Subject: Mini quadcopter for next season

Hello,

We supply radio-controlled toys to a supermarket chain that reopens our prices every year. For next season it wants a mini toy quadcopter with a cage round and over its propellers, for children from eight years, to fly in living rooms. We expect 200,000 a year. It is a cheap product, so every part and every minute at the bench counts.

It must fit in a tray pocket 90 mm square and 40 mm deep, and weigh no more than 22 g. It runs at 3.7 V, like the rest of our range, and should hover for 6 minutes. It should charge within 45 minutes from a 5 V USB port, by a lead in the box. It pairs with our present 2.4 GHz handset and must answer at 20 m. One button makes it take off and hold its height. A child must be able to tell nose from tail in the air.

It will hit walls and fall. A bump at 1 m/s should not bring anything against the blades, and a fall of 1.5 m onto a hard floor should break nothing. We sell propellers and cage parts as spares. A parent must be able to change them without tools, and see which propeller goes where. The battery, on the other hand, may be reached only with a tool. EN 71-1 and EN IEC 62115 apply.

The maker is a toy moulder with a small electronics line and hand assembly. Its moulds open in a straight line, without side cores, and do not fill walls thinner than about 0.7 mm.

Please send us a proposal.

Kind regards,
Purchasing, radio-controlled toys

# The design

## What six minutes in the air asks for

Every gram costs hover current, so I aim for 18 g, not the 22 g allowed. The groups add up to slightly more: motors 5.6, cell 4.2, shells 5.0, board 1.5, guard and cage 2.3, the rest 0.6, about 19 g.

With a tenth of the thrust lost on the body and struts, each rotor must lift 19 / 4 / 0.9 = 5.3 g. I estimate 32,000 rpm and 0.2 mN·m for that.

A 6 by 12 mm coreless motor turns at 60,000 rpm unloaded on 3.7 V, so it gives 3.7 V / 6,283 rad/s = 0.59 mN·m per ampere. Hover takes about 0.4 A a motor with friction, at 2.57 V, or 1.03 W. The drivers pulse the supply, so the cell gives 4 × 1.03 W / 3.4 V = 1.2 A. Six minutes use 120 mAh; I take a 150 mAh pouch.

| | Rotor needs | Motor gives |
|---|---|---|
| Hover, 32,000 rpm | 0.2 mN·m | 0.2 mN·m at 0.4 A |
| Full throttle, full cell, 41,000 rpm | 0.2 × (41/32)² = 0.33 mN·m | 0.33 mN·m at 0.63 A |
| Blocked blade | none | 1.0 mN·m at the controller's 1.8 A limit |

Full throttle lifts 4 × 5.3 × (41/32)² × 0.9 = 31 g, or 1.6 times the weight. At 3.5 V, where the controller lands the craft, 1.3 times remains. The motor's own bushes carry the shaft.

## Four rotors inside 90 mm

The motors stand 33 mm apart with 30.6 mm propellers, so neighbouring tips pass 2.4 mm apart. The band lies 5.5 mm outside the tips. That makes 77.0 mm over the guard.

| Choice | Taken | Against it | Why the other loses |
|---|---|---|---|
| Propeller | 30.6 mm | 37.1 mm, the most that 90 mm allows | It hovers at 21,800 rpm but needs 0.47 A: 0.97 W a motor against 1.03 W. A guard 13 mm wider eats that gain |
| Drive | propeller on the motor shaft | 37.1 mm propeller through gears | Shaft power falls from 0.67 to 0.61 W at 90% efficiency, for four gear pairs and four more shafts |
| Side guard | separate, in PP | moulded with the lower shell, in ABS | A broken band would scrap the body, and no parent could change it |
| Cover over the blades | separate cage | one piece with the guard | Its ribs lie over the collars, which needs side cores, and it could not pass the propellers |
| Body closure | four screws | snaps | The battery must need a tool |

Two propellers turn each way, in diagonal pairs, so their torques cancel. The front pair is red and the rear pair black, which shows the nose at rest. In the air, lamps beside the belly box help, blue in front and red behind. A pip under each anticlockwise blade matches a pip under its pod. Pips alone would leave the colour to be read from the neighbouring propeller, which fails when all four are off, so RED is moulded under the belly box, at its front edge.

## Holding a motor without fasteners

Each can goes into a 6.04 mm bore in the upper shell, where four crush ribs stand 5.85 mm across. A blocked blade puts 1.0 mN·m / 3 mm = 0.33 N on them, 0.08 N a rib. Thrust of about 0.09 N pushes the can against a lip 1.1 mm thick. Ledges in the lower shell lie 0.2 mm under the can and stop it when a propeller is pressed on. Feet stand below them, two under each pod, so landing loads go straight up.

Four grooves in each bore break out as windows and let air to the can.

The propeller has three flats, 0.74 mm across their inscribed circle, that crush on the 0.8 mm shaft. Its bore bottoms at 3.5 mm, which leaves 0.5 mm between hub and bush.

## Cell, board and leads between two shells

The pouch, 17 by 20 by 7.5 mm, lies in a belly box with a closed floor 2.4 mm off the ground. A PET film keeps solder joints off it. A foam pad holds it to the board and yields if it swells.

The X-shaped board is 0.8 mm thick. The screw bosses of the two shells clamp it, and spigots through its holes locate it. The screws are 1.2 by 5 mm and cut their own thread.

Each motor's two leads turn in a pocket under the can, climb a channel 3.2 mm wide and end in holes at the tip of the board's arm. A quarter-wave aerial, about 31 mm, curls under the plastic dome. A barometer under open-cell foam serves height hold.

The small slide switch carries only the electronics' 30 mA; when it is off, resistors hold the motor drivers off. Four motors at 1.8 A draw 7.2 A, under the cell's 7.5 A burst rating and its 8 A trip. The 0.3 A between must cover the lamps, the electronics and the error of the current limit; that error is still to be worked out, and the limit lowered if it is too large. The charger gives 278 mA, under twice the cell's capacity per hour.

## A guard that bends and a cage that stays on

The PP band is 2.0 mm high and 1.2 mm thick, on eight struts of 1.6 mm that pass under the blades. A band of 0.8 mm on struts of 1.2 mm would give an estimated 0.5 N/mm, and a bump of 0.8 m/s would reach the blades. The thicker struts are (1.6 / 1.2)⁴ = 3.2 times as stiff and the band (1.2 / 0.8)³ = 3.4 times, so I estimate 1.5 N/mm. The struts' upper ends stand 0.8 mm inside the band, which leaves 4.7 mm to the blade tips. That gap closes at 4.7 mm × √(1,500 N/m / 0.019 kg) = 1.3 m/s.

Each collar slides up its pod, and two barbs catch 0.4 mm over the lower shell's rim. Their undersides slope at 45°, so a thumb on the collar's lug can push the guard off.

The cage's four ribs clear the hubs by 7 mm. Each ends in a hook through a knob on the guard. A hook alone would let the rib's foot rock free, so a heel behind it bears on the knob over 2.8 mm.

## Materials and moulds

At 200,000 a year moulds pay for the rigid plastic parts. All open in a straight line.

| Piece | Material | Process | What it asks of the shape |
|---|---|---|---|
| Upper shell | ABS | injection moulding, parted at the seam | windows formed where core meets cavity |
| Lower shell | ABS | injection moulding, parted at the seam | all rooms open upward |
| Guard | PP | injection moulding | parting dished along the struts; grooves below the barbs |
| Top cage | PP | injection moulding, hot tip on the ring | parting along the middle of the ribs |
| Propellers, two hands | PP | injection moulding, each run in red and black | gate dimple on the hub; a 0.74 mm spine feeds the thin edges |
| Flight board | FR4 | four layers, etched, placed, reflowed | chips on top, drivers and switch below |
| Cell pad, barometer foam | foam | steel-rule die | flat, corners of 1 mm radius |
| Cell liner | PET | steel-rule die | the same |

Motors, cell, switch, charge socket and screws are bought.

## Building it, and taking it apart

1. Lay the upper shell upside down, stick in the barometer foam and press in the motors.
2. Drop in the tested board and solder the motor leads.
3. Stick the film on the cell, solder the cell's leads and stick it to its pad.
4. Close with the lower shell and drive four screws.
5. Push the guard up from below and press on the propellers.
6. Back the knobs in a nest and press in the cage.

A parent first presses the hook tips inward from below, since a pull locks them, and lifts the cage. The propellers then pull off, and the guard pushes down. The guard must come off before the screws, because its collars overlap their heads.

## Against the brief

| Target | Result | Verdict |
|---|---|---|
| 90 × 90 × 40 mm | 77.0 × 77.0 × 34.3 mm | met |
| 22 g | about 19 g by sum, 1 g over my own aim | met |
| 3.7 V | single cell | met |
| 6 minutes' hover | 150 mAh / 1.2 A = 7.5 minutes | to be tested |
| Charge in 45 minutes | 150 / 278 h = 32 minutes, about 37 with the taper | to be tested |
| 20 m reach, one-button height hold | parts provided | to be tested |
| Pairs with your present handset | 2.4 GHz radio on the board | open: please send its radio protocol, and say which button is free for take-off |
| Nose from tail | red and black propellers, blue and red lamps | to be tested |
| 1 m/s bump, blades untouched | about 1.3 m/s by estimate | to be tested |
| 1.5 m fall | 0.019 kg × 9.81 m/s² × 1.5 m = 0.28 J; the band takes 0.5 × 1,500 N/m × (4.7 mm)² = 0.017 J before it meets the blades | not shown: blades, shafts and struts to be worked out for the rest, then tested |
| Spares without tools | about 4 N to spread each guard barb | to be tested |
| Propeller places marked | pips match the turning direction; RED under the belly box shows where the red pair goes | met |
| Battery behind a tool | four screws | met |
| EN 71-1, EN IEC 62115 | | to be tested |
| No side cores | two-part moulds | met |
| Walls of 0.7 mm | blades thin to 0.25 mm at the edges | missed there; filling to be tested |
| Cheap, at 200,000 a year | | not costed: parts, moulds and bench minutes to be priced |

The weak spots are trade-offs, except where a part must still change or a test must still decide:

- A stiffer guard protects the blades better but weighs more. At the full 22 g a 1 m/s bump needs 0.022 kg × (1 m/s / 4.7 mm)² = 996 N/m, so the struts and band are sized for half as much again, 1.5 N/mm, because the stiffness is an estimate. A bump test must confirm it. The controller also stops the motors when a blade is blocked.
- A finger fits between the cage's ribs, and a turning blade can hurt it. Ribs and struts close enough to keep it out would cost hover time and bar a thumb from the collars' lugs, so the pack and leaflet must warn to keep fingers, eyes and hair away; the safety assessment must show whether that is enough. If not, the ribs and struts must close up all the same.
- With flat catches the hooks would hold an estimated 3 N at the ring and 1 N at one rib, and a child could pull the cage off running blades. So the hooks' catches slope back by 20°, to draw tighter when pulled; a pull test at the ring and at one rib must show that they withstand a child.
- The small charge socket is rated for only 30 matings, far fewer than a well-used toy will see. A longer-lived one must replace it, and its cradle in the upper shell and the plug of the USB lead must follow.
- The cell's leads are soldered, so changing it is a workshop job.
- The blade's tip is 0.7 mm thick, since the moulds do not fill much less. Edges that thick would cost lift: may they stay at 0.25 mm if trial shots fill?

Please hold the release of the model that follows until the charge socket is changed, the safety assessment has settled the gaps between the ribs, and the pack and leaflet carry the warning.

design.py (build123d, millimetres) builds the pieces and their assembly, and ends with product, the parts list, where each made piece names the folder of its shop programs. Its other words: bodies: what moves as one, the first standing still; joins: how the copies of a body hold; joints: a tree, each at 0 in the pose drawn; holds_by: the pair that keeps a setting, or hand, or load; stops: copies that meet at the end of a range; cables: drawn only; order: each copy with the way it comes from, and how far; show: about six seconds of the product at work; yearly: how many are made in a year; spec: the ratings, loads, sizes and flows of such a product; drives: what moves each axis; balances: it walks, flies, swims or balances. Part 1 of 2:

FILE: design.py
"""Caged nano quadcopter: four direct-drive rotors on a two-shell body, in a snap-on guard and top cage."""
import functools
from math import atan, atan2, cos, degrees, hypot, radians, sin, sqrt, tan

from build123d import *


# ---- Rotor pattern. The nose points to -y. In a pod's own frame x points outward along the arm.
POD_XY = 16.5
POD_R = POD_XY * sqrt(2)
WALL = 0.9
DRAFT = 1
PLAY = 0.1  # a side, between moulded faces

# ---- Motor: coreless 6 x 12, shaft 0.8
MOTOR_D, MOTOR_L = 6, 12
SHAFT_D, SHAFT_OUT = 0.8, 4.5
MOTOR_NOSE_D, MOTOR_NOSE_H = 2.2, 0.5  # front bush
MOTOR_CAP_SINK = 0.4

# ---- Body
SEAM_Z = 14.5
CROWN_Z, DOME_R, DOME_WALL = 21, 57, 1
WAIST, FLANK_R = 12, 16.4  # the hollow flanks in plan, at the seam
FLANK_AXIS = WAIST + FLANK_R
FLANK_BULGE_R, FLANK_BULGE_Z = 10.6, 11.3  # and their convex section above it
TRAY_Z, TRAY_EDGE_R = 11.8, 1.3
BOX_W, BOX_FRONT, BOX_REAR, BOX_Z, BOX_CORNER_R = 20, -11.5, 14.4, 2.4, 1.3  # the belly box
BOX_L, BOX_Y = BOX_REAR - BOX_FRONT, (BOX_REAR + BOX_FRONT) / 2
BAY_LEAD_IN = 0.4  # at the mouth of the cell's bay, whose floor is closed
TAIL_RISE = 1.8  # lid over the switch
REVEAL_H, REVEAL_DEPTH = 0.25, 0.3  # the open line of the seam, along the flanks and across the lens
LENS_D, LENS_Y, LENS_RIM, LENS_SINK = 5.3, -14.3, 0.6, 0.12
BROW_W, BROW_Y, BROW_H, BROW_CROWN = 7, -12.2, 2.2, 0.5
HOOD_STEP, HOOD_R = 0.4, 17.7  # the lip of the flank over the brow

# ---- Pods
BARREL_D, SHOULDER_Z = 9.8, 18.3
CAP_D, CAP_Z, CAP_HOLE_D, CAP_DRAFT = 7.8, 21, 3.7, 1
WINDOW_W, WINDOW_R = 1.8, 2.9  # each window notches the cap's top as far in as this radius
LIP_T = 1.1  # over the can
SEAT_D, CRUSH, CRUSH_R, GRIP_L = 6.04, 0.15, 0.15, 2.6  # four thin crush ribs grip the can, so much under its diameter
MOTOR_Z = CAP_Z - LIP_T  # the can's front face bears on the cap's lip
LEDGE_Z = MOTOR_Z - MOTOR_L - 2 * PLAY
CUP_D = 8.2  # inside the collar
CHANNEL_W, CHANNEL_IN, CHANNEL_OUT, CHANNEL_Z = 3.2, -3.9, 1.2, LEDGE_Z - 1.3  # way for the motor leads
CHANNEL_R, CHANNEL_FLARE = 0.8, 0.5
BUMPER_ARC, BUMPER_TOP = 100, 15.5
BUMPER_R = BARREL_D / 2 + PLAY + WALL
PANEL_ARC, PANEL_TOP, PANEL_DEPTH = 74, 14, 0.2  # sunk in the bumper's face
MARK_D, MARK_H = 1, 0.2  # a pip under each anticlockwise blade and under its pod shows where a propeller belongs
MARK_POD_R, MARK_BLADE_R = 3.1, 4
WORD_Y = BOX_FRONT + 4.5  # the foot of the word RED, under the belly box
FOOT_W, FOOT_T, FOOT_PITCH = 3.4, 1.5, 5.6

# ---- Board and fastening
BOARD_T, BOARD_Z, BOARD_GAP, BOARD_TIP_R = 0.8, 13.6, 0.3, 20.1
BOARD_TOP = BOARD_Z + BOARD_T
BOARD_REAR = BOX_REAR - WALL - BOARD_GAP
TONGUE_W, TONGUE_Y = 9.2, BOX_REAR - PLAY  # it carries the switch into the tail wall
SCREW_XY, SCREW_D, SCREW_L, SCREW_POINT, SCREW_HEAD_D, SCREW_HEAD_H = 11.8, 1.2, 5, 0.96, 2.3, 1
PILOT_D, CLEARANCE_D, RECESS_D, RECESS_H = 0.95, 1.4, 2.5, 0.4
SCREW_Z = TRAY_Z + RECESS_H  # 2.1 diameters of full thread grip; a driver's sleeve of 3.5 passes between box and pod
PILOT_TOP = SCREW_Z + SCREW_L + 0.5
BOSS_D, POST_D, POST_HOLE_D = 3.6, 2.6, 2.8
LED_X, LED_Y, LED_WINDOW_D = 10.1, 5.6, 1.2
MOTOR_PAD_R, MOTOR_PAD_PITCH = 19.2, 2  # beside the can, so that no lead passes a screw boss
SOLDER_W, SOLDER_H = 3.6, 0.7  # room over these two joints
CELL_PAD_X, CELL_PAD_Y = 6.5, 10.6
AERIAL_XY = (2, -8.3)
BARO_XY = (6.2, -6.2)
SWITCH_W, SWITCH_D, SWITCH_H, SWITCH_TRAVEL = 6.7, 2.6, 1.4, 1.5  # MSK-12C02
LEVER_W, LEVER_T, LEVER_OUT, SLIDER_PLAY = 1.3, 0.8, 2.5, 0.05
SWITCH_FACE_Y = TONGUE_Y - 0.5  # the lever stands 1.9 out of the tail, midway between the rear rotors
PEG_D, PEG_H, PEG_PITCH, PEG_HOLE_D = 0.75, 0.5, 3, 0.9  # the two locating pegs of the MSK-12C02, and their holes in the board
NOTCH_PLAY = 0.2  # round the switch and the tongue
SOCKET_X, SOCKET_Y, SOCKET_W, SOCKET_D, SOCKET_H, SOCKET_PITCH = 2.6, 11.5, 4.25, 5.5, 3.5, 1.25  # PicoBlade 53048, two ways
CRADLE_Z = BOARD_TOP + 1.6  # a rib round the socket takes the plug's push and side pull
CELL_W, CELL_L, CELL_T, CELL_HEAD_L, CELL_HEAD_T = 17, 20, 7.5, 2, 4.5  # pouch 751720
CELL_Y, CELL_Z = 0.1, BOX_Z + WALL  # the pouch's middle; the bay spares 0.5 at the sides and front, 1.3 behind the strip
LINER_W, LINER_L, LINER_T = CELL_W - 1, CELL_L - 1, 0.25  # a hard film that keeps the solder joints off the pouch
PAD_W, PAD_L, PAD_T = 8, 11, 3.5  # 3 mm foam, taped on both faces and squeezed 27%; it yields as the pouch swells
BARO_FOAM_W, BARO_FOAM_T, FOAM_CORNER_R = 4, 3, 1  # shields the barometer from the rotors' wash
FOAM_SEAT_Z = BOARD_TOP + 0.15 + BARO_FOAM_T  # the barometer stands 0.95 high, and squeezes the foam by 27%

# ---- Guard
BAND_Z, BAND_H, BAND_T = 21.1, 2, 1.2
BAND_TOP = BAND_Z + BAND_H
LOBE_R, BAND_WAIST_R = 21.4, 34
STRUT_D, STRUT_OFFSET, STRUT_Z = 1.6, 14.4, 13.3
STRUT_BEND_R, STRUT_BEND = 6.5, 55
STRUT_END = POD_XY + sqrt((LOBE_R - BAND_T / 2) ** 2 - (POD_XY - STRUT_OFFSET) ** 2)
PIP_H, FLARE_R = 0.7, 1.2
COLLAR_Z, COLLAR_T, COLLAR_TAPER = 7.2, 1.1, 5
CHEEK_FROM, TAB_FROM, TAB_TO, CHEEK_TO = 54, 74, 106, 130  # degrees round the pod, from the outward side
CHEEK_TOP, TAB_TOP = 14.2, 15.6
BARB, BARB_W, BARB_LAND = 0.4, 1.4, 0.15
BARB_Z = SEAM_Z + BARB  # its tip; under it a ramp of 45 degrees lets the guard be pushed off
LUG_AT, LUG_W, LUG_OUT, LUG_T = 118, 2, 2, 0.9  # a thumb pushes each collar off by this lug, and spares the struts
KNOB_R, KNOB_D, KNOB_TOP, KNOB_SPREAD, EYE_Z = 47, 4.6, 23.9, 9, 20.3
EYE_LEAD_IN = 0.3
HOOK_W, HOOK_TIP_W, HOOK_TIP_Z = 2.2, 1.5, 18.5
CATCH_SLOPE = 20  # degrees; a pull on the cage draws each hook further under its knob
HOOK_T, HOOK_END_T = 1.05, 0.9  # at its root and at its catch, 3.7 lower: 3.6% of strain to snap in
HOOK_R, HOOK_BARB, HOOK_TRAVEL = KNOB_R + 0.7, 0.35, 0.45  # its outer face, how far it catches, and where the eye stops it
EYE_R = HOOK_R - HOOK_END_T - HOOK_TRAVEL
HEEL_GAP, HEEL_W, HEEL_T, HEEL_LEAD_IN = 0.6, 1.8, 0.95, 0.4  # behind the hook, a heel through the knob keeps it in its catch
HEEL_R = HOOK_R - HOOK_T - HEEL_GAP

# ---- Top cage
RING_OD, RING_ID, RING_Z = 16.2, 12.3, 33.6
RIB_W, RIB_T, RIB_EDGE_R, RIB_FLAT = 2, 1.4, 0.5, 16
RIB_ARCS = [(110, 8), (38, 16), (9, 51)]  # radius and degrees, from the ring outward
WEB_R = HEEL_R - HEEL_T  # inner face of a rib's foot
BULB_R, BULB_D, BULB_H = 46.5, 3.5, 1.3  # the round end of a rib, on its knob

# ---- Propeller, from the underside of its hub
PROP_Z, PROP_D = 20.9, 30.6
HUB_D, HUB_FOOT_D, HUB_WAIST_Z, HUB_H = 3.1, 2.6, 1.35, 4.6
HUB_BORE_L = MOTOR_Z + SHAFT_OUT - PROP_Z  # the bore's floor stops on the shaft, 0.5 clear of the bush
HUB_BORE_D, HUB_GRIP_D = 0.84, 0.74  # three flats in the bore crush on the shaft
DIMPLE_D, DIMPLE_H = 1, 0.15  # round the gate, on top of the hub
BLADE_Z, BLADE_EDGE, CAMBER = 2.3, 0.25, 0.06  # the chord line's middle; the camber is a share of the chord
# The blade keeps a spine of 0.7, through which the melt reaches its tip
BLADE = [(0.5, 2.3, 38, 0.8), (3, 3.3, 32, 0.75), (6, 4, 26, 0.74), (9, 4.2, 22, 0.74), (12, 3.9, 19, 0.74),
         (14, 3.3, 17, 0.74), (14.9, 2.6, 16, 0.7), (PROP_D / 2, 1.7, 16, 0.7)]  # radius, chord, blade angle, thickness
AEROFOIL = [(0, 0), (0.15, 0.62), (0.48, 1), (0.78, 0.72), (1, 0)]  # share of the chord behind the leading edge, and fullness there

# name: side in x, side in y, turn seen from above (1 is anticlockwise), angle of the blades at rest
ROTORS = {"front right": (-1, -1, 1, 136), "front left": (1, -1, -1, 39),
          "rear left": (1, 1, 1, 139), "rear right": (-1, 1, -1, 38)}

ON_BASE = (Align.CENTER, Align.CENTER, Align.MIN)


def level(z):
    return Plane.XY.offset(z)


def lean(height, angle=DRAFT):
    return height * tan(radians(angle))


def at_pods():
    return PolarLocations(POD_R, 4, 45)


def at_screws():
    return GridLocations(2 * SCREW_XY, 2 * SCREW_XY, 2, 2)


# ================================================================ upper shell
def upper_flank(inset):
    """What one hollow flank takes from the dome."""
    centre = FLANK_R + sqrt(FLANK_BULGE_R ** 2 - (SEAM_Z - FLANK_BULGE_Z) ** 2)
    with BuildPart() as flank:
        with BuildSketch(Plane.XZ):
            Polygon((0, SEAM_Z - 1), (centre - 2, SEAM_Z - 1), (centre - 2, CROWN_Z + 2), (0, CROWN_Z + 2), align=None)
            with Locations((centre, FLANK_BULGE_Z)):
                Circle(FLANK_BULGE_R - inset, mode=Mode.SUBTRACT)
        revolve(axis=Axis.Z)
    return flank.part


def canopy(inset):
    """The dome with its four flanks; the creases are where they meet."""
    flank = upper_flank(inset)
    with BuildPart() as dome:
        with BuildSketch(Plane.XZ):
            with Locations((0, CROWN_Z - DOME_R)):
                Circle(DOME_R - inset)
            Polygon((0, SEAM_Z), (POD_R, SEAM_Z), (POD_R, CROWN_Z + 1), (0, CROWN_Z + 1), align=None, mode=Mode.INTERSECT)
        revolve(axis=Axis.Z)
        with PolarLocations(FLANK_AXIS, 4):
            add(flank, mode=Mode.SUBTRACT)
    return dome.part


def brow_outline(side, grow):
    top, half = SEAM_Z + side * (BROW_H + grow), BROW_W / 2 + grow
    with BuildSketch() as outline:
        with BuildLine():
            sides = Polyline((lean(BROW_H, 3) - half, top), (-half, SEAM_Z), (half, SEAM_Z), (half - lean(BROW_H, 3), top))
            ThreePointArc(sides @ 1, (0, top + side * BROW_CROWN), sides @ 0)
        make_face()
    return outline.sketch


def nose(side):
    """The dummy lens and its brow, above (1) or below (-1) the seam."""
    outline = brow_outline(side, 0)
    with BuildPart() as lens:
        with BuildSketch(Plane.XZ.offset(-BROW_Y)):
            add(outline)
        extrude(amount=-2.4 if side > 0 else -1.2)
        with BuildSketch(Plane.XZ.offset(-BROW_Y)):
            with Locations((0, SEAM_Z)):
                Circle(LENS_D / 2)
        extrude(amount=BROW_Y - LENS_Y)
        fillet(lens.faces().sort_by(Axis.Y)[0].edges(), 0.35)
        with BuildSketch(Plane.XZ.offset(-LENS_Y)):
            with Locations((0, SEAM_Z)):
                Circle(LENS_D / 2 - LENS_RIM)
        extrude(amount=-LENS_SINK, taper=55, mode=Mode.SUBTRACT)
        split(bisect_by=level(SEAM_Z), keep=Keep.TOP if side > 0 else Keep.BOTTOM)
    return lens.part


def hood():
    outline = brow_outline(1, HOOD_STEP)
    with BuildPart() as lip:
        with BuildSketch(Plane.XZ.offset(-BROW_Y)):
            add(outline)
        extrude(amount=-2.8)
        with BuildSketch(level(SEAM_Z)):
            with Locations((0, -FLANK_AXIS)):
                Circle(HOOD_R - lean(BROW_H, 3))
        extrude(amount=2 * BROW_H, taper=-3, mode=Mode.SUBTRACT)
    return lip.part


def nose_hollow(side):
    with BuildPart() as hollow:
        with BuildSketch(Plane.XZ.offset(-LENS_Y - LENS_SINK - DOME_WALL)):
            with Locations((0, SEAM_Z)):
                Circle(LENS_D / 2 - DOME_WALL)
        extrude(amount=-3.5)
        split(bisect_by=level(SEAM_Z), keep=Keep.TOP if side > 0 else Keep.BOTTOM)
    return hollow.part


def upper_pod():
    barrel_top = BARREL_D / 2 - lean(SHOULDER_Z - SEAM_Z, 0.6)
    cap_top = CAP_D / 2 - lean(CAP_Z - SHOULDER_Z, CAP_DRAFT)
    with BuildPart() as pod:
        with BuildSketch(Plane.XZ) as section:
            Polygon((0, SEAM_Z), (BARREL_D / 2, SEAM_Z), (barrel_top, SHOULDER_Z), (CAP_D / 2, SHOULDER_Z),
                    (cap_top, CAP_Z), (0, CAP_Z), align=None)
            fillet([v for v in section.vertices() if min(abs(v.X - barrel_top), abs(v.X - cap_top)) < 1e-6], 0.4)
        revolve(axis=Axis.Z)
    return pod.part


def upper_pod_bore():
    """The motor's seat. Four grooves run up it and break out of the cap as its windows; a crush rib stands between each two."""
    seat, grip_z = SEAT_D / 2, MOTOR_Z - GRIP_L
    with BuildPart() as grooves:
        with BuildSketch(level(SEAM_Z)):
            Circle(CAP_D / 2 + 0.06)
            with PolarLocations(CAP_D / 2, 4, 45):
                Rectangle(*[CAP_D / sqrt(2) - WINDOW_W] * 2, rotation=45, mode=Mode.SUBTRACT)
        extrude(amount=CAP_Z - SEAM_Z, taper=0.7)
        with Locations((0, 0, MOTOR_Z)):
            Cone(WINDOW_R, WINDOW_R + lean(LIP_T, 2), LIP_T, align=ON_BASE, mode=Mode.SUBTRACT)
    with BuildPart() as bore:
        with BuildSketch(Plane.XZ):
            Polygon((0, SEAM_Z), (seat + 0.35, SEAM_Z), (seat + 0.02, SEAM_Z + 0.5), (seat, grip_z), (seat, MOTOR_Z),
                    (CAP_HOLE_D / 2 + lean(LIP_T, 2), MOTOR_Z), (CAP_HOLE_D / 2, CAP_Z), (0, CAP_Z), align=None)
        revolve(axis=Axis.Z)
        add(grooves.part)
        with BuildSketch(level(SEAM_Z)):
            Rectangle(BARREL_D / 2 + 0.1, SOLDER_W, align=(Align.MAX, Align.CENTER))
        extrude(amount=SOLDER_H, taper=DRAFT)
        with BuildSketch(level(SEAM_Z)):  # notches for the guard's barbs
            Rectangle(WINDOW_W + 0.1, BARREL_D + 0.4)
            Rectangle(WINDOW_W + 0.1, MOTOR_D + 0.8, mode=Mode.SUBTRACT)
        extrude(amount=TAB_TOP - SEAM_Z)
        with Locations((0, 0, grip_z)), PolarLocations((MOTOR_D - CRUSH) / 2 + CRUSH_R, 4, 45):
            Cylinder(CRUSH_R, GRIP_L, align=ON_BASE, mode=Mode.SUBTRACT)
            Cone(CRUSH_R / 6, CRUSH_R, 0.6, align=(Align.CENTER, Align.CENTER, Align.MAX), mode=Mode.SUBTRACT)
    return bore.part


@functools.cache
def upper_skin():
    dome, pod, lens, lip = canopy(0), upper_pod(), nose(1), hood()
    with BuildPart() as skin:
        add(dome)
        with BuildSketch(Plane.YZ) as tail:
            Polygon((WAIST - 1.5, SEAM_Z), (BOX_REAR, SEAM_Z), (BOX_REAR - lean(WALL, 3), SEAM_Z + WALL), (WAIST - 1.5, SEAM_Z + TAIL_RISE), align=None)
            fillet(tail.vertices().sort_by(Axis.X)[-2], 0.5)
        extrude(amount=BOX_W / 2 - 0.3, both=True)
        add(lip)
        add(lens)
        with at_pods():
            add(pod)
    return skin.part


def socket_way(top):
    """The socket's place in its cradle, and the plug's way to it through the tail."""
    with BuildPart() as way:
        with BuildSketch(level(SEAM_Z)):
            with Locations((SOCKET_X, SOCKET_Y)):
                Rectangle(SOCKET_W + 2 * PLAY + 0.05, 2 * (SOCKET_D + PLAY) + 0.05)
        extrude(amount=top - SEAM_Z, taper=0.6)
    return way.part


def reveal():
    """A rebate in the rim of the front and side flanks, and across the lens."""
    with BuildPart() as rebate:
        with BuildSketch(level(SEAM_Z)):
            with PolarLocations(FLANK_AXIS, 3, 180, 270):
                Circle(FLANK_R + REVEAL_DEPTH)
            with at_pods():
                Circle(BARREL_D / 2 + 0.4, mode=Mode.SUBTRACT)
            Rectangle(BROW_W + 3, 2 * FLANK_AXIS, mode=Mode.SUBTRACT)
            Circle(POD_R - 1, mode=Mode.INTERSECT)
            with Locations((0, LENS_Y)):
                Rectangle(LENS_D - 2 * LENS_RIM - 0.5, 2 * (LENS_SINK + REVEAL_DEPTH))
        extrude(amount=REVEAL_H)
    return rebate.part


@functools.cache
def upper_room():
    """All that is hollow in the upper shell; it is open toward the seam."""
    dome, bore, lens = canopy(DOME_WALL), upper_pod_bore(), nose_hollow(1)
    with BuildPart() as cradle:
        add(dome)
        add(socket_way(CROWN_Z), mode=Mode.INTERSECT)
    with BuildPart() as room:
        add(dome)
        add(lens)
        with BuildSketch(level(SEAM_Z)):
            with at_pods():
                Circle(BARREL_D / 2)
        extrude(amount=CROWN_Z - SEAM_Z, taper=-DRAFT, mode=Mode.SUBTRACT)
        with BuildSketch(level(SEAM_Z)):
            with at_screws():
                Circle(BOSS_D / 2)
        extrude(amount=CROWN_Z - SEAM_Z, taper=-DRAFT, mode=Mode.SUBTRACT)
        with BuildSketch(level(CRADLE_Z)):
            with Locations((SOCKET_X, SOCKET_Y)):
                Rectangle(SOCKET_W + 2 * (PLAY + DOME_WALL), 2 * (SOCKET_D + PLAY + DOME_WALL))
        extrude(amount=CROWN_Z - CRADLE_Z, taper=-0.6, mode=Mode.SUBTRACT)
        add(cradle.part)
        with BuildSketch(level(FOAM_SEAT_Z)):  # ribs that carry the barometer's foam
            with Locations(BARO_XY):
                Rectangle(BARO_FOAM_W, WALL, rotation=45)
                Rectangle(BARO_FOAM_W, WALL, rotation=-45)
        extrude(amount=CROWN_Z - FOAM_SEAT_Z, taper=-DRAFT, mode=Mode.SUBTRACT)
        with at_pods():
            add(bore)
    return room.part


def screw_pilot():
    mouth, radius = BOARD_Z + PLAY, PILOT_D / 2
    with BuildPart() as pilot:
        with BuildSketch(Plane.XZ):
            Polygon((0, mouth), (SCREW_D / 2 + 0.05, mouth), (radius + 0.01, mouth + 0.15), (radius - 0.01, PILOT_TOP - 0.5),
                    (0.2, PILOT_TOP), (0, PILOT_TOP), align=None)
        revolve(axis=Axis.Z)
    return pilot.part


def board_post():
    """The end of a screw boss: a shoulder for the board, and a spigot through it, 2.2 screw diameters across."""
    tip = BOARD_Z + PLAY
    with BuildPart() as post:
        with BuildSketch(Plane.XZ):
            Polygon((0, tip), (POST_D / 2 - 0.1, tip), (POST_D / 2, tip + 0.2), (POST_D / 2, BOARD_TOP), (BOSS_D / 2, BOARD_TOP),
                    (BOSS_D / 2, SEAM_Z), (0, SEAM_Z), align=None)
        revolve(axis=Axis.Z)
    return post.part


def make_upper_shell():
    skin, room, post, pilot = upper_skin(), upper_room(), board_post(), screw_pilot()
    port, seam = socket_way(BOARD_TOP + SOCKET_H + PLAY), reveal()
    with BuildPart() as shell:
        add(skin)
        add(room, mode=Mode.SUBTRACT)
        add(port, mode=Mode.SUBTRACT)
        add(seam, mode=Mode.SUBTRACT)
        with at_screws():
            add(post)
            add(pilot, mode=Mode.SUBTRACT)
    return shell.part


# ================================================================ lower shell
def tray(inset):
    """The shallow X-shaped pan under the seam."""
    floor = TRAY_Z + inset
    foot = FLANK_R + inset + lean(SEAM_Z - floor, 3)
    with BuildPart() as flank:
        with BuildSketch(Plane.XZ) as section:
            Polygon((0, TRAY_Z - 1), (foot + 2, TRAY_Z - 1), (foot + 2, floor), (foot, floor), (FLANK_R + inset, SEAM_Z), (0, SEAM_Z), align=None)
            fillet([v for v in section.vertices() if abs(v.X - foot) < 1e-6], TRAY_EDGE_R - inset)
        revolve(axis=Axis.Z)
    with BuildPart() as pan:
        with BuildSketch(level(floor)):
            Circle(POD_R - 2)
        extrude(amount=SEAM_Z - floor)
        with PolarLocations(FLANK_AXIS, 4):
            add(flank.part, mode=Mode.SUBTRACT)
    return pan.part


def belly_box(inset):
    with BuildPart() as box:
        with BuildSketch(level(SEAM_Z)):
            with Locations((0, BOX_Y)):
                RectangleRounded(BOX_W - 2 * inset, BOX_L - 2 * inset, BOX_CORNER_R - inset)
        extrude(amount=BOX_Z + inset - SEAM_Z, taper=0.6)
        fillet(box.faces().sort_by(Axis.Z)[0].edges(), 0.25 if inset else 0.9)
    return box.part


def channel_outline(grow):
    with BuildSketch() as outline:
        with Locations(((CHANNEL_IN + CHANNEL_OUT) / 2, 0)):
            RectangleRounded(CHANNEL_OUT - CHANNEL_IN + 2 * grow, CHANNEL_W + 2 * grow, CHANNEL_R + grow)
    return outline.sketch


def lower_pod():
    rim = BARREL_D / 2
    outline = channel_outline(WALL)
    with BuildPart() as keel:
        with BuildSketch(level(TRAY_Z)):
            add(outline)
        extrude(amount=CHANNEL_Z - WALL - TRAY_Z, taper=DRAFT)
        fillet(keel.faces().sort_by(Axis.Z)[0].edges(), 0.8)
    with BuildPart() as foot:
        with BuildSketch(level(LEDGE_Z - WALL)):
            Rectangle(FOOT_W, FOOT_T)
        extrude(amount=WALL - LEDGE_Z, taper=1.4)
        fillet(foot.faces().sort_by(Axis.Z)[0].edges().filter_by(Axis.Y), 0.9)
        fillet([e for e in foot.edges() if e.center().Z < LEDGE_Z - WALL - 0.1 and abs(e.center().Y) > 0.3], 0.4)
    with BuildPart() as bumper:  # it cups the upper pod, and stops the guard's collar
        with BuildSketch(Plane.XZ.rotated((0, 0, -BUMPER_ARC / 2))):
            Polygon((rim + PLAY, TRAY_Z), (BUMPER_R, TRAY_Z), (BUMPER_R, BUMPER_TOP), (rim + PLAY, BUMPER_TOP), align=None)
        revolve(axis=Axis.Z, revolution_arc=BUMPER_ARC)
        fillet(bumper.faces().sort_by(Axis.Z)[-1].edges().filter_by(GeomType.LINE), 0.8)
        fillet([e for e in bumper.edges() if hypot(e.center().X, e.center().Y) > BUMPER_R - 0.01 and e.center().Z > TRAY_Z + 0.1], 0.4)
        with BuildSketch(Plane.XZ.rotated((0, 0, -BUMPER_ARC / 2))):
            Polygon((rim - 0.4, TRAY_Z), (rim + PLAY, TRAY_Z), (rim + PLAY, SEAM_Z), (rim - 0.4, SEAM_Z), align=None)
        revolve(axis=Axis.Z, revolution_arc=BUMPER_ARC)
        with BuildSketch(Plane.XZ.rotated((0, 0, -PANEL_ARC / 2))):
            Polygon((BUMPER_R - PANEL_DEPTH - lean(PANEL_TOP - TRAY_Z), TRAY_Z), (BUMPER_R + 1, TRAY_Z), (BUMPER_R + 1, PANEL_TOP),
                    (BUMPER_R - PANEL_DEPTH, PANEL_TOP), align=None)
        revolve(axis=Axis.Z, revolution_arc=PANEL_ARC, mode=Mode.SUBTRACT)
    with BuildPart() as pod:
        with BuildSketch(Plane.XZ):
            Polygon((0, LEDGE_Z - WALL), (CUP_D / 2 - lean(TRAY_Z - LEDGE_Z + WALL), LEDGE_Z - WALL), (CUP_D / 2, TRAY_Z),
                    (rim - lean(SEAM_Z - TRAY_Z), TRAY_Z), (rim, SEAM_Z), (0, SEAM_Z), align=None)
        revolve(axis=Axis.Z)
        add(keel.part)
        add(bumper.part)
        with GridLocations(0, FOOT_PITCH, 1, 2):
            add(foot.part)
    return pod.part


def lower_pod_bore():
    """A slip fit for the can, a horseshoe ledge under it, and the channel for its leads."""
    seat, outline = MOTOR_D / 2 + PLAY, channel_outline(0)
    with BuildPart() as bore:
        with BuildSketch(Plane.XZ):
            Polygon((0, LEDGE_Z), (seat, LEDGE_Z), (seat + 0.07, SEAM_Z - 0.5), (seat + 0.35, SEAM_Z), (0, SEAM_Z), align=None)
        revolve(axis=Axis.Z)
        with BuildSketch(level(CHANNEL_Z)):
            add(outline)
        extrude(amount=SEAM_Z - CHANNEL_Z, taper=-0.6)
        with BuildSketch(level(TRAY_Z - 0.1)):  # its mouth is a funnel, which gathers the leads as the shell closes
            add(outline)
        extrude(amount=WALL + 0.2, taper=-degrees(atan(CHANNEL_FLARE / WALL)))
    return bore.part


def red_word():
    """RED in block letters; it shows at which end the red propellers belong."""
    with BuildSketch() as word:
        with Locations((-3.9, 0)):
            Polygon((0, 0), (0.6, 0), (0.6, 1.1), (0.95, 1.1), (1.5, 0), (2.2, 0), (1.6, 1.2), (2.2, 1.7), (2.2, 2.5), (1.7, 3), (0, 3), align=None)
            Polygon((0.6, 1.7), (1.6, 1.7), (1.6, 2.4), (0.6, 2.4), align=None, mode=Mode.SUBTRACT)
        with Locations((-1, 0)):
            Polygon((0, 0), (2, 0), (2, 0.6), (0.6, 0.6), (0.6, 1.2), (1.7, 1.2), (1.7, 1.8), (0.6, 1.8), (0.6, 2.4), (2, 2.4), (2, 3), (0, 3), align=None)
        with Locations((1.7, 0)):
            Polygon((0, 0), (1.6, 0), (2.2, 0.6), (2.2, 2.4), (1.6, 3), (0, 3), align=None)
            Polygon((0.6, 0.6), (1.6, 0.6), (1.6, 2.4), (0.6, 2.4), align=None, mode=Mode.SUBTRACT)
    return word.sketch


@functools.cache
def lower_skin():
    pan, box, pod, lens, word = tray(0), belly_box(0), lower_pod(), nose(-1), red_word()
    with BuildPart() as skin:
        add(pan)
        add(box)
        add(lens)
        with at_pods():
            add(pod)
        with BuildSketch(level(SCREW_Z)):  # a tapered recess leads each screw's head in
            with at_screws():
                Circle(RECESS_D / 2)
        extrude(amount=-RECESS_H, taper=-20, mode=Mode.SUBTRACT)
        mark = POD_XY + MARK_POD_R / sqrt(2)
        with BuildSketch(level(LEDGE_Z - WALL)):
            with Locations([(x * mark, y * mark) for x, y, turn, _ in ROTORS.values() if turn > 0]):
                Circle(MARK_D / 2)
        extrude(amount=-MARK_H, taper=30)
        with BuildSketch(Plane((0, WORD_Y, BOX_Z + MARK_H), x_dir=(1, 0, 0), z_dir=(0, 0, -1))):  # read from below, nose up
            add(word)
        extrude(amount=2 * MARK_H)
    return skin.part


@functools.cache
def lower_room():
    """All that is hollow in the lower shell; it is open toward the seam."""
    pan, box, bore, lens = tray(WALL), belly_box(WALL), lower_pod_bore(), nose_hollow(-1)
    with BuildPart() as room:
        add(pan)
        add(box)
        add(lens)
        with BuildSketch(level(TRAY_Z)):  # the bay's lead-in, at the sides and the front
            with Locations((0, BOX_Y - 1)):
                RectangleRounded(BOX_W - 2 * WALL - 0.2, BOX_L - 2 * WALL - 2.2, BOX_CORNER_R - WALL)
        extrude(amount=WALL + 0.1, taper=-degrees(atan(BAY_LEAD_IN / WALL)))
        with at_pods():
            add(bore)
        with BuildSketch(level(BOARD_Z)):  # the board rests on these
            with at_screws():
                Circle(BOSS_D / 2)
        extrude(amount=TRAY_Z - BOARD_Z, taper=-DRAFT, mode=Mode.SUBTRACT)
        with BuildSketch(level(SCREW_Z)):
            with at_screws():
                Circle(CLEARANCE_D / 2)
        extrude(amount=BOARD_Z - SCREW_Z, taper=-DRAFT)
        with BuildSketch(level(TRAY_Z)):  # the LEDs shine through these
            with GridLocations(BOX_W + LED_WINDOW_D + 0.1, 2 * LED_Y, 2, 2):
                Circle(LED_WINDOW_D / 2)
        extrude(amount=WALL + 0.3, taper=-DRAFT)
        for width, bottom in ((TONGUE_W, BOARD_Z - NOTCH_PLAY - PLAY), (SWITCH_W, BOARD_Z - SWITCH_H - NOTCH_PLAY)):
            with BuildSketch(level(bottom)):  # the notch in the tail
                with Locations((0, BOX_REAR - WALL / 2)):
                    Rectangle(width + 2 * NOTCH_PLAY, 2 * WALL)
            extrude(amount=SEAM_Z - bottom, taper=-DRAFT)
    return room.part


def make_lower_shell():
    skin, room = lower_skin(), lower_room()
    with BuildPart() as shell:
        add(skin)
        add(room, mode=Mode.SUBTRACT)
    return shell.part


# ================================================================ guard
def band_outline(grow):
    """Four lobes round the rotors, joined by hollow waists."""
    waist_centre = Vector(0, POD_XY + sqrt((LOBE_R + BAND_WAIST_R) ** 2 - POD_XY ** 2))
    pod = Vector(POD_XY, POD_XY)
    blend = pod + (waist_centre - pod).normalized() * (LOBE_R + grow)
    corner = pod + pod.normalized() * (LOBE_R + grow)
    waist = waist_centre - Vector(0, BAND_WAIST_R - grow)
    with BuildSketch() as outline:
        with BuildLine():
            for turn in range(0, 360, 90):
                ThreePointArc(*(p.rotate(Axis.Z, turn) for p in (Vector(blend.Y, blend.X), corner, blend)))
                ThreePointArc(*(p.rotate(Axis.Z, turn) for p in (blend, waist, Vector(-blend.X, blend.Y))))
        make_face()
    return outline.sketch


def strut_path():
    """In (distance from the middle, z): level from the collar, then up to the band's inner face."""
    bend = radians(STRUT_BEND)
    upper_r = (BAND_Z - STRUT_Z - STRUT_BEND_R * (1 - cos(bend))) / cos(bend)
    knee = STRUT_END - STRUT_BEND_R * sin(bend) - upper_r * (1 - sin(bend))
    with BuildLine() as path:
        run = Line((POD_XY + BARREL_D / 2 + 0.1, STRUT_Z), (knee, STRUT_Z))
        first = JernArc(run @ 1, run % 1, STRUT_BEND_R, STRUT_BEND)
        JernArc(first @ 1, first % 1, upper_r, 90 - STRUT_BEND)
    return path.wire()


def strut():
    path = Plane.XZ * strut_path()
    tip_r = STRUT_D / 2 - lean(BAND_H)
    with BuildPart() as rod:
        with BuildSketch(Plane(path @ 0, x_dir=(0, 0, -1), z_dir=(1, 0, 0))):
            Circle(STRUT_D / 2)
        sweep(path=path)
        with BuildSketch(Plane.XZ) as pip:
            Polygon((STRUT_END, BAND_Z), (STRUT_END + STRUT_D / 2, BAND_Z), (STRUT_END + tip_r, BAND_TOP + PIP_H), (STRUT_END, BAND_TOP + PIP_H), align=None)
            fillet(pip.vertices().group_by(Axis.Y)[-1].sort_by(Axis.X)[-1], 0.5)
        revolve(axis=Axis((STRUT_END, 0, 0), (0, 0, 1)))
    return rod.part


def collar_form(grow, taper, bottom=COLLAR_Z):
    """The keyhole shape of a pod's cup and lead channel, grown by so much."""
    outline = channel_outline(WALL + grow)
    with BuildPart() as form:
        with BuildSketch(level(TRAY_Z)):
            Circle(CUP_D / 2 + grow)
        extrude(amount=bottom - TRAY_Z, taper=taper)
        with BuildSketch(level(TRAY_Z)):
            add(outline)
        extrude(amount=bottom - TRAY_Z, taper=taper)
    return form.part


def barb_cores():
    """The grooves in a collar through which its two barbs are moulded."""
    with BuildPart() as cores:
        with BuildSketch(level(COLLAR_Z)):
            with GridLocations(0, BARREL_D - 0.8, 1, 2):
                Rectangle(BARB_W + 0.2, 1.2)
        extrude(amount=BARB_Z - COLLAR_Z, taper=0.5)
    return cores.part


def screw_relief():
    with BuildPart() as relief:  # room in a collar for the head of the shell screw
        with BuildSketch(level(SCREW_Z - SCREW_HEAD_H - 0.2)):
            with Locations((CHANNEL_IN - WALL - COLLAR_T / 2, 0)):
                Rectangle(2 * COLLAR_T, SCREW_HEAD_D + 0.2)
        extrude(amount=STRUT_Z - TRAY_Z + SCREW_HEAD_H + 0.4, taper=-DRAFT)
    return relief.part


def collar_wall(outline, start, end, corner_r):
    """An (r, z) outline swung round a pod between two angles, with its top rounded."""
    with BuildPart() as wall:
        with BuildSketch(Plane.XZ.rotated((0, 0, start))):
            Polygon(*outline, align=None)
        revolve(axis=Axis.Z, revolution_arc=end - start)
        fillet(wall.faces().sort_by(Axis.Z)[-1].edges().filter_by(GeomType.LINE), corner_r)
    return wall.part


def collar():
    inner, outer = BARREL_D / 2 + PLAY, BUMPER_R

    def wall(top, widest, taper):
        return [(CUP_D / 2, COLLAR_Z), (widest - lean(STRUT_Z - COLLAR_Z, taper), COLLAR_Z), (widest, STRUT_Z),
                (widest - lean(top - STRUT_Z, 2), top), (inner + lean(top - TRAY_Z, 0.6), top),
                (inner, TRAY_Z), (CUP_D / 2, TRAY_Z)]

    cheek = collar_wall(wall(CHEEK_TOP, outer - 0.15, COLLAR_TAPER), CHEEK_FROM, CHEEK_TO, 0.5)
    tab = collar_wall(wall(TAB_TOP, outer + 0.05, DRAFT), TAB_FROM, TAB_TO, 0.6)
    ring, bore, grooves = collar_form(COLLAR_T + PLAY, COLLAR_TAPER), collar_form(PLAY, DRAFT), barb_cores()
    relief, tip, root_z = screw_relief(), BARREL_D / 2 - BARB, BARB_Z - BARB - 2 * PLAY
    with BuildPart() as clip:
        add(cheek)
        add(tab)
        mirror(about=Plane.XZ)
        add(ring)
        add(bore, mode=Mode.SUBTRACT)
        add(grooves, mode=Mode.SUBTRACT)
        add(relief, mode=Mode.SUBTRACT)
        with BuildSketch(Plane.YZ):  # each barb rides up the pod and drops over the lower shell's rim
            Polygon((tip, BARB_Z), (inner + PLAY, root_z), (inner + PLAY, TAB_TOP - 0.05), (inner, TAB_TOP - 0.05),
                    (tip, BARB_Z + BARB_LAND), align=None)
            mirror(about=Plane.YZ)
        extrude(amount=BARB_W / 2, both=True)
    return clip.part


def strut_flares():
    """The blends under the band, either side of each strut."""
    outside, inside = band_outline(BAND_T / 2 - 0.15), band_outline(-BAND_T / 2)
    with BuildPart() as flare:
        with BuildSketch(Plane.YZ.offset(STRUT_END - 1)):
            with Locations((0, BAND_Z)):
                Rectangle(STRUT_D + 1.6 * FLARE_R, FLARE_R, align=(Align.CENTER, Align.MAX))
            with Locations((0, BAND_Z - 1.1 * FLARE_R)), GridLocations(STRUT_D + 2 * FLARE_R - 0.2, 0, 2, 1):
                Circle(FLARE_R, mode=Mode.SUBTRACT)
        extrude(amount=2.5)
    with BuildPart() as flares:
        with PolarLocations(0, 4), GridLocations(0, 2 * STRUT_OFFSET, 1, 2):
            add(flare.part)
        with BuildSketch(level(BAND_Z)):
            add(outside)
            add(inside, mode=Mode.SUBTRACT)
        extrude(amount=-FLARE_R, mode=Mode.INTERSECT)
    return flares.part


def push_lug():
    """It stands on a collar's cheek, beside the arm; x points away from the pod."""
    root, tip = BARREL_D / 2 + 0.3, BUMPER_R - 0.15 + LUG_OUT
    with BuildPart() as lug:
        with BuildSketch(Plane.XZ):
            Polygon((root, STRUT_Z), (tip, STRUT_Z), (tip - lean(LUG_T, 3), STRUT_Z - LUG_T), (root, STRUT_Z - LUG_T - LUG_OUT), align=None)
        extrude(amount=LUG_W / 2, both=True)
        fillet(lug.edges().group_by(Axis.X)[-2], 0.5)
    return lug.part


def eye():
    """The way through a knob for the cage's hook, with a slot for its heel."""
    length, width = HOOK_R + PLAY - EYE_R, HOOK_W + 2 * PLAY
    with BuildPart() as way:
        for z, grow in ((EYE_Z, 0), (KNOB_TOP - EYE_LEAD_IN, lean(KNOB_TOP - EYE_Z, 0.6)), (KNOB_TOP + PLAY, EYE_LEAD_IN + PLAY)):
            with BuildSketch(level(z)):
                with Locations((EYE_R + length / 2, 0)):
                    Rectangle(length + 2 * grow, width + 2 * grow)
        loft(ruled=True)
        with BuildSketch(level(BAND_Z)):
            with Locations((WEB_R, 0)):
                Rectangle(KNOB_R - WEB_R, HEEL_W + 2 * PLAY, align=(Align.MIN, Align.CENTER))
        extrude(amount=KNOB_TOP + PLAY - BAND_Z, taper=-0.6)
        with BuildSketch(level(BAND_Z)):  # under the band the slot runs out of the knob
            with Locations((KNOB_R, 0)):
                Rectangle(KNOB_D / 2, HEEL_W + 2 * PLAY, align=(Align.MAX, Align.CENTER))
        extrude(amount=EYE_Z - BAND_Z)
    return way.part


def knob():
    """A round boss whose flanks run straight into the band, and whose crown slopes down to it."""
    radius, spread = KNOB_D / 2, radians(KNOB_SPREAD)
    x, y = KNOB_R + radius * sin(spread), radius * cos(spread)
    base = y + (x - POD_R - LOBE_R + 1) * tan(spread)
    with BuildPart() as boss:
        with BuildSketch(level(BAND_Z)):
            with BuildLine():
                flanks = Polyline((x, y), (POD_R + LOBE_R - 1, base), (POD_R + LOBE_R - 1, -base), (x, -y))
                ThreePointArc(flanks @ 1, (KNOB_R + radius, 0), flanks @ 0)
            make_face()
            with Locations((POD_R, 0)):
                Circle(LOBE_R - 0.4, mode=Mode.SUBTRACT)
        extrude(amount=KNOB_TOP - BAND_Z, taper=DRAFT)
        with BuildSketch(Plane.XZ):
            Polygon((KNOB_R, BAND_Z), (KNOB_R + KNOB_D, BAND_Z), (KNOB_R + KNOB_D, BAND_TOP - 0.5), (KNOB_R + radius - 0.4, KNOB_TOP),
                    (KNOB_R, KNOB_TOP), align=None)
        revolve(axis=Axis((KNOB_R, 0, 0), (0, 0, 1)), mode=Mode.INTERSECT)
        with BuildSketch(level(BAND_Z)):
            with Locations((KNOB_R, 0)):
                Circle(radius - PLAY / 2)
        extrude(amount=EYE_Z - BAND_Z, taper=20)
        with BuildSketch(Plane.XZ):  # past the eye the underside slopes up, to meet the hook's catch
            Polygon((HOOK_R, EYE_Z), (KNOB_R + KNOB_D, EYE_Z), (KNOB_R + KNOB_D, EYE_Z + lean(KNOB_R + KNOB_D - HOOK_R, CATCH_SLOPE)), align=None)
        extrude(amount=KNOB_D, both=True, mode=Mode.SUBTRACT)
    return boss.part


def make_guard():
    outside, inside = band_outline(BAND_T / 2), band_outline(-BAND_T / 2)
    rod, flares, clip, lug, boss, way = strut(), strut_flares(), collar(), push_lug(), knob(), eye()
    with BuildPart() as guard:
        with BuildSketch(level(BAND_Z)):
            add(outside)
        extrude(amount=BAND_H, taper=DRAFT)
        with BuildSketch(level(BAND_Z)):
            add(inside)
        extrude(amount=BAND_H, taper=-DRAFT, mode=Mode.SUBTRACT)
        fillet(guard.faces().sort_by(Axis.Z)[-1].edges(), 0.25)
        with PolarLocations(0, 4, 45):
            add(boss)
            add(way, mode=Mode.SUBTRACT)
        with at_pods():
            add(clip)
        with Locations([Location((x * POD_XY, y * POD_XY), degrees(atan2(y, x)) - x * y * LUG_AT) for x, y, _, _ in ROTORS.values()]):
            add(lug)
        with PolarLocations(0, 4), GridLocations(0, 2 * STRUT_OFFSET, 1, 2):
            add(rod)
        add(flares)
    return guard.part


# ================================================================ top cage
def rib_path():
    """The middle of a rib in (radius, z), from the end of its level part."""
    with BuildLine() as path:
        start, heading = (RIB_FLAT, RING_Z), (1, 0)
        for radius, angle in RIB_ARCS:
            arc = JernArc(start, heading, radius, -angle)
            start, heading = arc @ 1, arc % 1
    return path.wire()


def hook_window():
    with BuildPart() as window:  # the flat on a rib's end, past which its barb is moulded
        with BuildSketch(level(EYE_Z)):
            with Locations((HOOK_R, 0)):
                Rectangle(1.5, BULB_D, align=(Align.MIN, Align.CENTER))
        extrude(amount=KNOB_TOP + BULB_H + 1 - EYE_Z, taper=-0.6)
    return window.part


def hook():
    """It thins toward its barb, and its tip is led in on three sides."""
    catch, barb = EYE_Z - PLAY / 2, HOOK_R + PLAY + HOOK_BARB
    root, back = HOOK_R - HOOK_T, HOOK_R - HOOK_END_T
    with BuildPart() as arm:
        with BuildSketch(Plane.XZ):
            Polygon((root - 0.15, KNOB_TOP), (root, KNOB_TOP - 0.25), (back, catch), (back + 0.15, HOOK_TIP_Z), (HOOK_R - 0.1, HOOK_TIP_Z),
                    (barb, catch - 0.5), (barb, catch), (HOOK_R, catch - lean(barb - HOOK_R, CATCH_SLOPE)), (HOOK_R, KNOB_TOP), align=None)
        extrude(amount=HOOK_W, both=True)
        with BuildSketch(Plane.YZ):
            Polygon((0, KNOB_TOP), (HOOK_W / 2, KNOB_TOP), (HOOK_W / 2 - lean(KNOB_TOP - catch, 0.6), catch - 0.7), (HOOK_TIP_W / 2, HOOK_TIP_Z),
                    (0, HOOK_TIP_Z), align=None)
            mirror(about=Plane.YZ)
        extrude(amount=barb + 1, mode=Mode.INTERSECT)
    return arm.part


def heel():
    """It bears on the knob down to the band's lower edge, so that the rib's foot cannot rock its hook free."""
    with BuildPart() as leg:
        with BuildSketch(level(KNOB_TOP)):
            with Locations((WEB_R, 0)):
                Rectangle(HEEL_T, HEEL_W, align=(Align.MIN, Align.CENTER))
        extrude(amount=EYE_Z - KNOB_TOP, taper=0.6)
        with BuildSketch(Plane.XZ):
            Polygon((WEB_R, BAND_Z), (WEB_R, EYE_Z), (WEB_R + HEEL_LEAD_IN, EYE_Z), align=None)
        extrude(amount=HEEL_W, both=True, mode=Mode.SUBTRACT)
    return leg.part


def cage_rib():
    path, window, arm, leg = Plane.XZ * rib_path(), hook_window(), hook(), heel()
    knee = min(path.positions([n / 200 for n in range(200)]), key=lambda p: abs(p.X - WEB_R))
    with BuildPart() as rib:
        with BuildSketch(Plane.XZ) as bulb:
            Polygon((BULB_R, KNOB_TOP), (BULB_R + BULB_D / 2, KNOB_TOP), (BULB_R + BULB_D / 2 - lean(BULB_H, 3), KNOB_TOP + BULB_H),
                    (BULB_R, KNOB_TOP + BULB_H), align=None)
            fillet(bulb.vertices().group_by(Axis.Y)[-1].sort_by(Axis.X)[-1], 1)
        revolve(axis=Axis((BULB_R, 0, 0), (0, 0, 1)))
        split(bisect_by=Plane.YZ.offset(WEB_R))
        with BuildSketch(Plane(path @ 0, x_dir=(0, 1, 0), z_dir=(1, 0, 0))):
            RectangleRounded(RIB_W, RIB_T, RIB_EDGE_R)
        sweep(path=path)
        split(bisect_by=level(KNOB_TOP))
        with BuildSketch(Plane.XZ):  # the rib's foot
            Polygon((WEB_R, KNOB_TOP), (BULB_R, KNOB_TOP), (WEB_R, knee.Z), align=None)
        extrude(amount=RIB_W / 2 + 0.05, both=True)
        add(leg)
        add(arm)
        add(window, mode=Mode.SUBTRACT)
    return rib.part


def make_top_cage():
    rib = cage_rib()
    with BuildPart() as cage:
        with BuildSketch(level(RING_Z)) as plan:
            Circle(RING_OD / 2)
            with PolarLocations(RIB_FLAT / 2, 4, 45):
                Rectangle(RIB_FLAT, RIB_W)
            Circle(RING_ID / 2, mode=Mode.SUBTRACT)
            fillet([v for v in plan.vertices() if abs(hypot(v.X, v.Y) - RING_OD / 2) < 0.01 and min(abs(v.X), abs(v.Y)) > 1], 0.8)
        extrude(amount=RIB_T / 2, both=True)
        fillet([e for e in cage.edges() if abs(e.center().Z - RING_Z) > 0.1 and hypot(e.center().X, e.center().Y) < RIB_FLAT - 0.1], RIB_EDGE_R)
        with PolarLocations(0, 4, 45):
            add(rib)
    return cage.part


# ================================================================ propellers
def mean_line(turn, chord, angle):
    """Points in (y, z) along the middle of a blade's section, from the leading edge, which is the high one."""
    run, rise, arch = turn * chord * cos(radians(angle)), chord * sin(radians(angle)), CAMBER * chord / cos(radians(angle))
    return [Vector(run * (0.5 - s), BLADE_Z + rise * (0.5 - s) + 4 * arch * s * (1 - s)) for s, _ in AEROFOIL]


def blade(turn):
    """A cambered aerofoil, thickest at mid-chord and fine at both edges."""
    with BuildPart() as wing:
        for radius, chord, angle, thickness in BLADE:
            line = mean_line(turn, chord, angle)
            halves = [Vector(0, (BLADE_EDGE + full * (thickness - BLADE_EDGE)) / 2 / cos(radians(angle))) for _, full in AEROFOIL]
            back, face = ([point + half * side for point, half in zip(line, halves)] for side in (1, -1))
            with BuildSketch(Plane.YZ.offset(radius)):
                with BuildLine():
                    for points in (back, face):
                        add(Edge.make_spline(points, parameters=[s for s, _ in AEROFOIL]))
                    Line(back[0], face[0])
                    Line(back[-1], face[-1])
                make_face()
        loft()
    return wing.part


def propeller(turn):
    wing = blade(turn)
    with BuildPart() as prop:
        with BuildSketch(Plane.XZ):
            with BuildLine():
                shoulder = HUB_H - HUB_D / 2
                Polyline((0, HUB_H), (0, 0), (HUB_FOOT_D / 2, 0), (HUB_D / 2, HUB_WAIST_Z), (HUB_D / 2, shoulder))
                RadiusArc((HUB_D / 2, shoulder), (0, HUB_H), -HUB_D / 2)
            make_face()
        revolve(axis=Axis.Z)
        with Locations((0, 0, HUB_H - DIMPLE_H)):
            Cone(DIMPLE_D / 2 - 0.15, DIMPLE_D / 2 + 0.15, 2 * DIMPLE_H, align=ON_BASE, mode=Mode.SUBTRACT)
        with PolarLocations(0, 2):
            add(wing)
        if turn > 0:
            with BuildSketch(level(BLADE_Z + MARK_H)):
                with PolarLocations(MARK_BLADE_R, 2):
                    Circle(MARK_D / 2 - 0.1)
            extrude(amount=-3.5 * MARK_H, taper=10)
        with BuildSketch():
            Circle(HUB_BORE_D / 2)
            RegularPolygon(HUB_GRIP_D / 2, 3, major_radius=False, mode=Mode.INTERSECT)
        extrude(amount=HUB_BORE_L, mode=Mode.SUBTRACT)
        Cone(0.6, 0.3, 0.4, align=ON_BASE, mode=Mode.SUBTRACT)  # lead-in
    return prop.part


def make_propeller_ccw():
    return propeller(1)


def make_propeller_cw():
    return propeller(-1)


# ================================================================ board and pads
def board_outline():
    with BuildSketch() as outline:
        Circle(BOARD_TIP_R)
        with PolarLocations(FLANK_AXIS, 4):
            Circle(FLANK_R + WALL + BOARD_GAP, mode=Mode.SUBTRACT)
        Rectangle(BOX_W, BOARD_REAR, align=(Align.CENTER, Align.MIN))
        Rectangle(TONGUE_W, TONGUE_Y, align=(Align.CENTER, Align.MIN))
        fillet([v for v in outline.vertices() if abs(abs(v.X) - TONGUE_W / 2) < 0.01], 0.5)
        fillet([v for v in outline.vertices() if hypot(v.X, v.Y) > BOARD_TIP_R - 0.01], 0.8)
    return outline.sketch


def make_flight_board():
    outline = board_outline()
    with BuildPart() as board:
        with BuildSketch():
            add(outline)
            with at_screws():
                Circle(POST_HOLE_D / 2, mode=Mode.SUBTRACT)
            with Locations((0, SWITCH_FACE_Y - SWITCH_D / 2)), GridLocations(PEG_PITCH, 0, 2, 1):
                Circle(PEG_HOLE_D / 2, mode=Mode.SUBTRACT)
        extrude(amount=BOARD_T)
    return board.part


def make_cell_pad():
    with BuildPart() as pad:
        with BuildSketch():
            RectangleRounded(PAD_W, PAD_L, FOAM_CORNER_R)
        extrude(amount=PAD_T)
    return pad.part


def make_cell_liner():
    with BuildPart() as liner:
        with BuildSketch():
            RectangleRounded(LINER_W, LINER_L, FOAM_CORNER_R)
        extrude(amount=LINER_T)
    return liner.part


def make_barometer_foam():
    with BuildPart() as foam:
        with BuildSketch():
            RectangleRounded(BARO_FOAM_W, BARO_FOAM_W, FOAM_CORNER_R)
        extrude(amount=BARO_FOAM_T)
    return foam.part


# ================================================================ bought parts
def make_motor_can():
    with BuildPart() as can:
        with Locations((0, 0, -MOTOR_L)):
            Cylinder(MOTOR_D / 2, MOTOR_L, align=ON_BASE)
        fillet(can.edges().group_by(Axis.Z)[-1], 0.4)
        Cylinder(MOTOR_NOSE_D / 2, MOTOR_NOSE_H, align=ON_BASE)
        with Locations((0, 0, -MOTOR_L)):  # the end cap lies inside the rim
            Cylinder(MOTOR_D / 2 - 0.5, MOTOR_CAP_SINK, align=ON_BASE, mode=Mode.SUBTRACT)
        with Locations((0, 0, MOTOR_NOSE_H)):
            Hole(SHAFT_D / 2 + 0.03, MOTOR_L - 1.5)
    return can.part


def make_motor_shaft():
    with BuildPart() as shaft:
        with Locations((0, 0, 3 - MOTOR_L)):
            Cylinder(SHAFT_D / 2, SHAFT_OUT + MOTOR_L - 3, align=ON_BASE)
        chamfer(shaft.edges().group_by(Axis.Z)[-1], 0.1)
    return shaft.part


def make_cell():
    with BuildPart() as cell:
        Box(CELL_W, CELL_L, CELL_T, align=ON_BASE)
        fillet(cell.edges(), 1.2)
    return cell.part

def make_cell_head():
    """The protection strip under its amber tape."""
    with BuildPart() as head:
        with Locations((0, (CELL_L + CELL_HEAD_L) / 2, (CELL_T - CELL_HEAD_T) / 2)):
            Box(CELL_W - 1, CELL_HEAD_L, CELL_HEAD_T, align=ON_BASE)
        fillet(head.faces().sort_by(Axis.Y)[-1].edges(), 0.6)
    return head.part


def make_switch_body():
    """It hangs from z = 0, with its front at y = 0."""
    with BuildPart() as body:
        Box(SWITCH_W, SWITCH_D, SWITCH_H, align=(Align.CENTER, Align.MAX, Align.MAX))
        with Locations((0, 0, -SWITCH_H / 2)):
            Box(LEVER_W + SWITCH_TRAVEL, 0.8, LEVER_T + 2 * SLIDER_PLAY, mode=Mode.SUBTRACT)
        with Locations((0, -1.1, -SWITCH_H / 2)):
            Box(2 * LEVER_W + SWITCH_TRAVEL + 2 * SLIDER_PLAY, 1.4, LEVER_T + 2 * SLIDER_PLAY, mode=Mode.SUBTRACT)
        with Locations((0, -SWITCH_D / 2)), GridLocations(PEG_PITCH, 0, 2, 1):
            Cylinder(PEG_D / 2, PEG_H, align=ON_BASE)
        chamfer(body.edges().group_by(Axis.Z)[-1], 0.1)
    return body.part


def make_switch_slider():
    with BuildPart() as slider:
        with Locations((0, -1.1, -SWITCH_H / 2)):
            Box(2 * LEVER_W, 1.4 - 2 * SLIDER_PLAY, LEVER_T)
            Box(LEVER_W, LEVER_OUT + 1.1, LEVER_T, align=(Align.CENTER, Align.MIN, Align.CENTER))
        chamfer(slider.edges().filter_by(Axis.Z).group_by(Axis.Y)[-1], 0.2)
    return slider.part


def make_charge_socket():
    """It stands on z = 0, with its mouth at y = 0."""
    with BuildPart() as socket:
        Box(SOCKET_W, SOCKET_D, SOCKET_H, align=(Align.CENTER, Align.MAX, Align.MIN))
        with Locations((0, 0, SOCKET_H / 2)):
            Box(SOCKET_W - 1, 6.4, SOCKET_H - 1, mode=Mode.SUBTRACT)
        with Locations((0, 0, SOCKET_H)):  # keyway
            Box(2, 3, 1.2, mode=Mode.SUBTRACT)
        with Locations((0, -2.2, SOCKET_H / 2)), GridLocations(SOCKET_PITCH, 0, 2, 1):
            Box(0.32, 2.4, 0.32)
    return socket.part


def make_screw():
    with BuildPart() as screw:
        with BuildSketch(Plane.XZ) as section:
            Polygon((0, -SCREW_L), (0.12, -SCREW_L), (SCREW_D / 2, SCREW_POINT - SCREW_L), (SCREW_D / 2, 0), (SCREW_HEAD_D / 2, 0),
                    (SCREW_HEAD_D / 2, SCREW_HEAD_H), (0, SCREW_HEAD_H), align=None)
            fillet(section.vertices().group_by(Axis.Y)[-1].sort_by(Axis.X)[-1], 0.5)
        revolve(axis=Axis.Z)
        with BuildSketch(level(SCREW_HEAD_H)):  # cross recess
            Rectangle(1.3, 0.3)
            Rectangle(0.3, 1.3)
        extrude(amount=-0.6, mode=Mode.SUBTRACT)
    return screw.part


def rotor_place(name, z):
    x, y, _, angle = ROTORS[name]
    return Location((x * POD_XY, y * POD_XY, z), (0, 0, angle))


if __name__ == "__main__":
    can, shaft, screw = make_motor_can(), make_motor_shaft(), make_screw()
    ccw, cw = make_propeller_ccw(), make_propeller_cw()
    assembly = Compound(children=[
        Location((0, 0, 0)) * make_lower_shell(),  # Lower shell-1
        Location((0, 0, 0)) * make_upper_shell(),  # Upper shell-1
        Location((0, 0, 0)) * make_guard(),  # Guard-1
        Location((0, 0, 0)) * make_top_cage(),  # Top cage-1
        *[rotor_place(name, MOTOR_Z) * can for name in ROTORS],  # Motor can
        *[rotor_place(name, MOTOR_Z) * shaft for name in ROTORS],  # Motor shaft
        rotor_place("front right", PROP_Z) * ccw,  # Red propeller CCW-1
        rotor_place("front left", PROP_Z) * cw,  # Red propeller CW-1
        rotor_place("rear left", PROP_Z) * ccw,  # Black propeller CCW-1
        rotor_place("rear right", PROP_Z) * cw,  # Black propeller CW-1
        Location((0, 0, BOARD_Z)) * make_flight_board(),  # Flight board-1
        Location((0, SWITCH_FACE_Y, BOARD_Z)) * make_switch_body(),  # Switch body-1
        Location((-SWITCH_TRAVEL / 2, SWITCH_FACE_Y, BOARD_Z)) * make_switch_slider(),  # Switch slider-1
        Location((SOCKET_X, SOCKET_Y, BOARD_TOP)) * make_charge_socket(),  # Charge socket-1
        Location((*BARO_XY, FOAM_SEAT_Z - BARO_FOAM_T)) * make_barometer_foam(),  # Barometer foam-1
        Location((0, CELL_Y, BOARD_Z - PAD_T)) * make_cell_pad(),  # Cell pad-1
        Location((0, CELL_Y, CELL_Z)) * make_cell(),  # Cell-1
        Location((0, CELL_Y, CELL_Z)) * make_cell_head(),  # Cell head-1
        Location((0, CELL_Y, CELL_Z + CELL_T)) * make_cell_liner(),  # Cell liner-1
        *[Location((x * SCREW_XY, y * SCREW_XY, SCREW_Z), (180, 0, 0)) * screw for x, y, _, _ in ROTORS.values()],  # Screw
    ])


# ================================================================ wiring
LEAD_D, CELL_LEAD_D, AERIAL_D = 0.5, 0.9, 0.5


def motor_lead(name, side):
    """Out of the end cap, round the can's rim, and up its side into a hole in the tip of the board. Side 1 is plus."""
    x, y = ROTORS[name][:2]
    out, across = Vector(x, y).normalized(), Vector(x, -y).normalized() * side
    climb, turn_r, spread, cap_z = POD_R - MOTOR_D / 2 - LEAD_D / 2, 1.55, 0.8, MOTOR_Z - MOTOR_L + MOTOR_CAP_SINK
    way = [((climb + 2 * turn_r, spread, cap_z), (0, 0, -1)),
           ((climb + turn_r, spread, cap_z - turn_r), (-1, 0, 0)),
           ((climb, spread, cap_z), (0, 0, 1)),
           ((climb, spread, BOARD_Z - 2.6), (0, 0, 1)),
           ((MOTOR_PAD_R, MOTOR_PAD_PITCH / 2, BOARD_Z), (0, 0, 1))]
    placed = lambda r, t, z: [round(v, 2) for v in out * r + across * t + Vector(0, 0, z)]
    return [["frame", placed(*point), placed(*heading)] for point, heading in way]
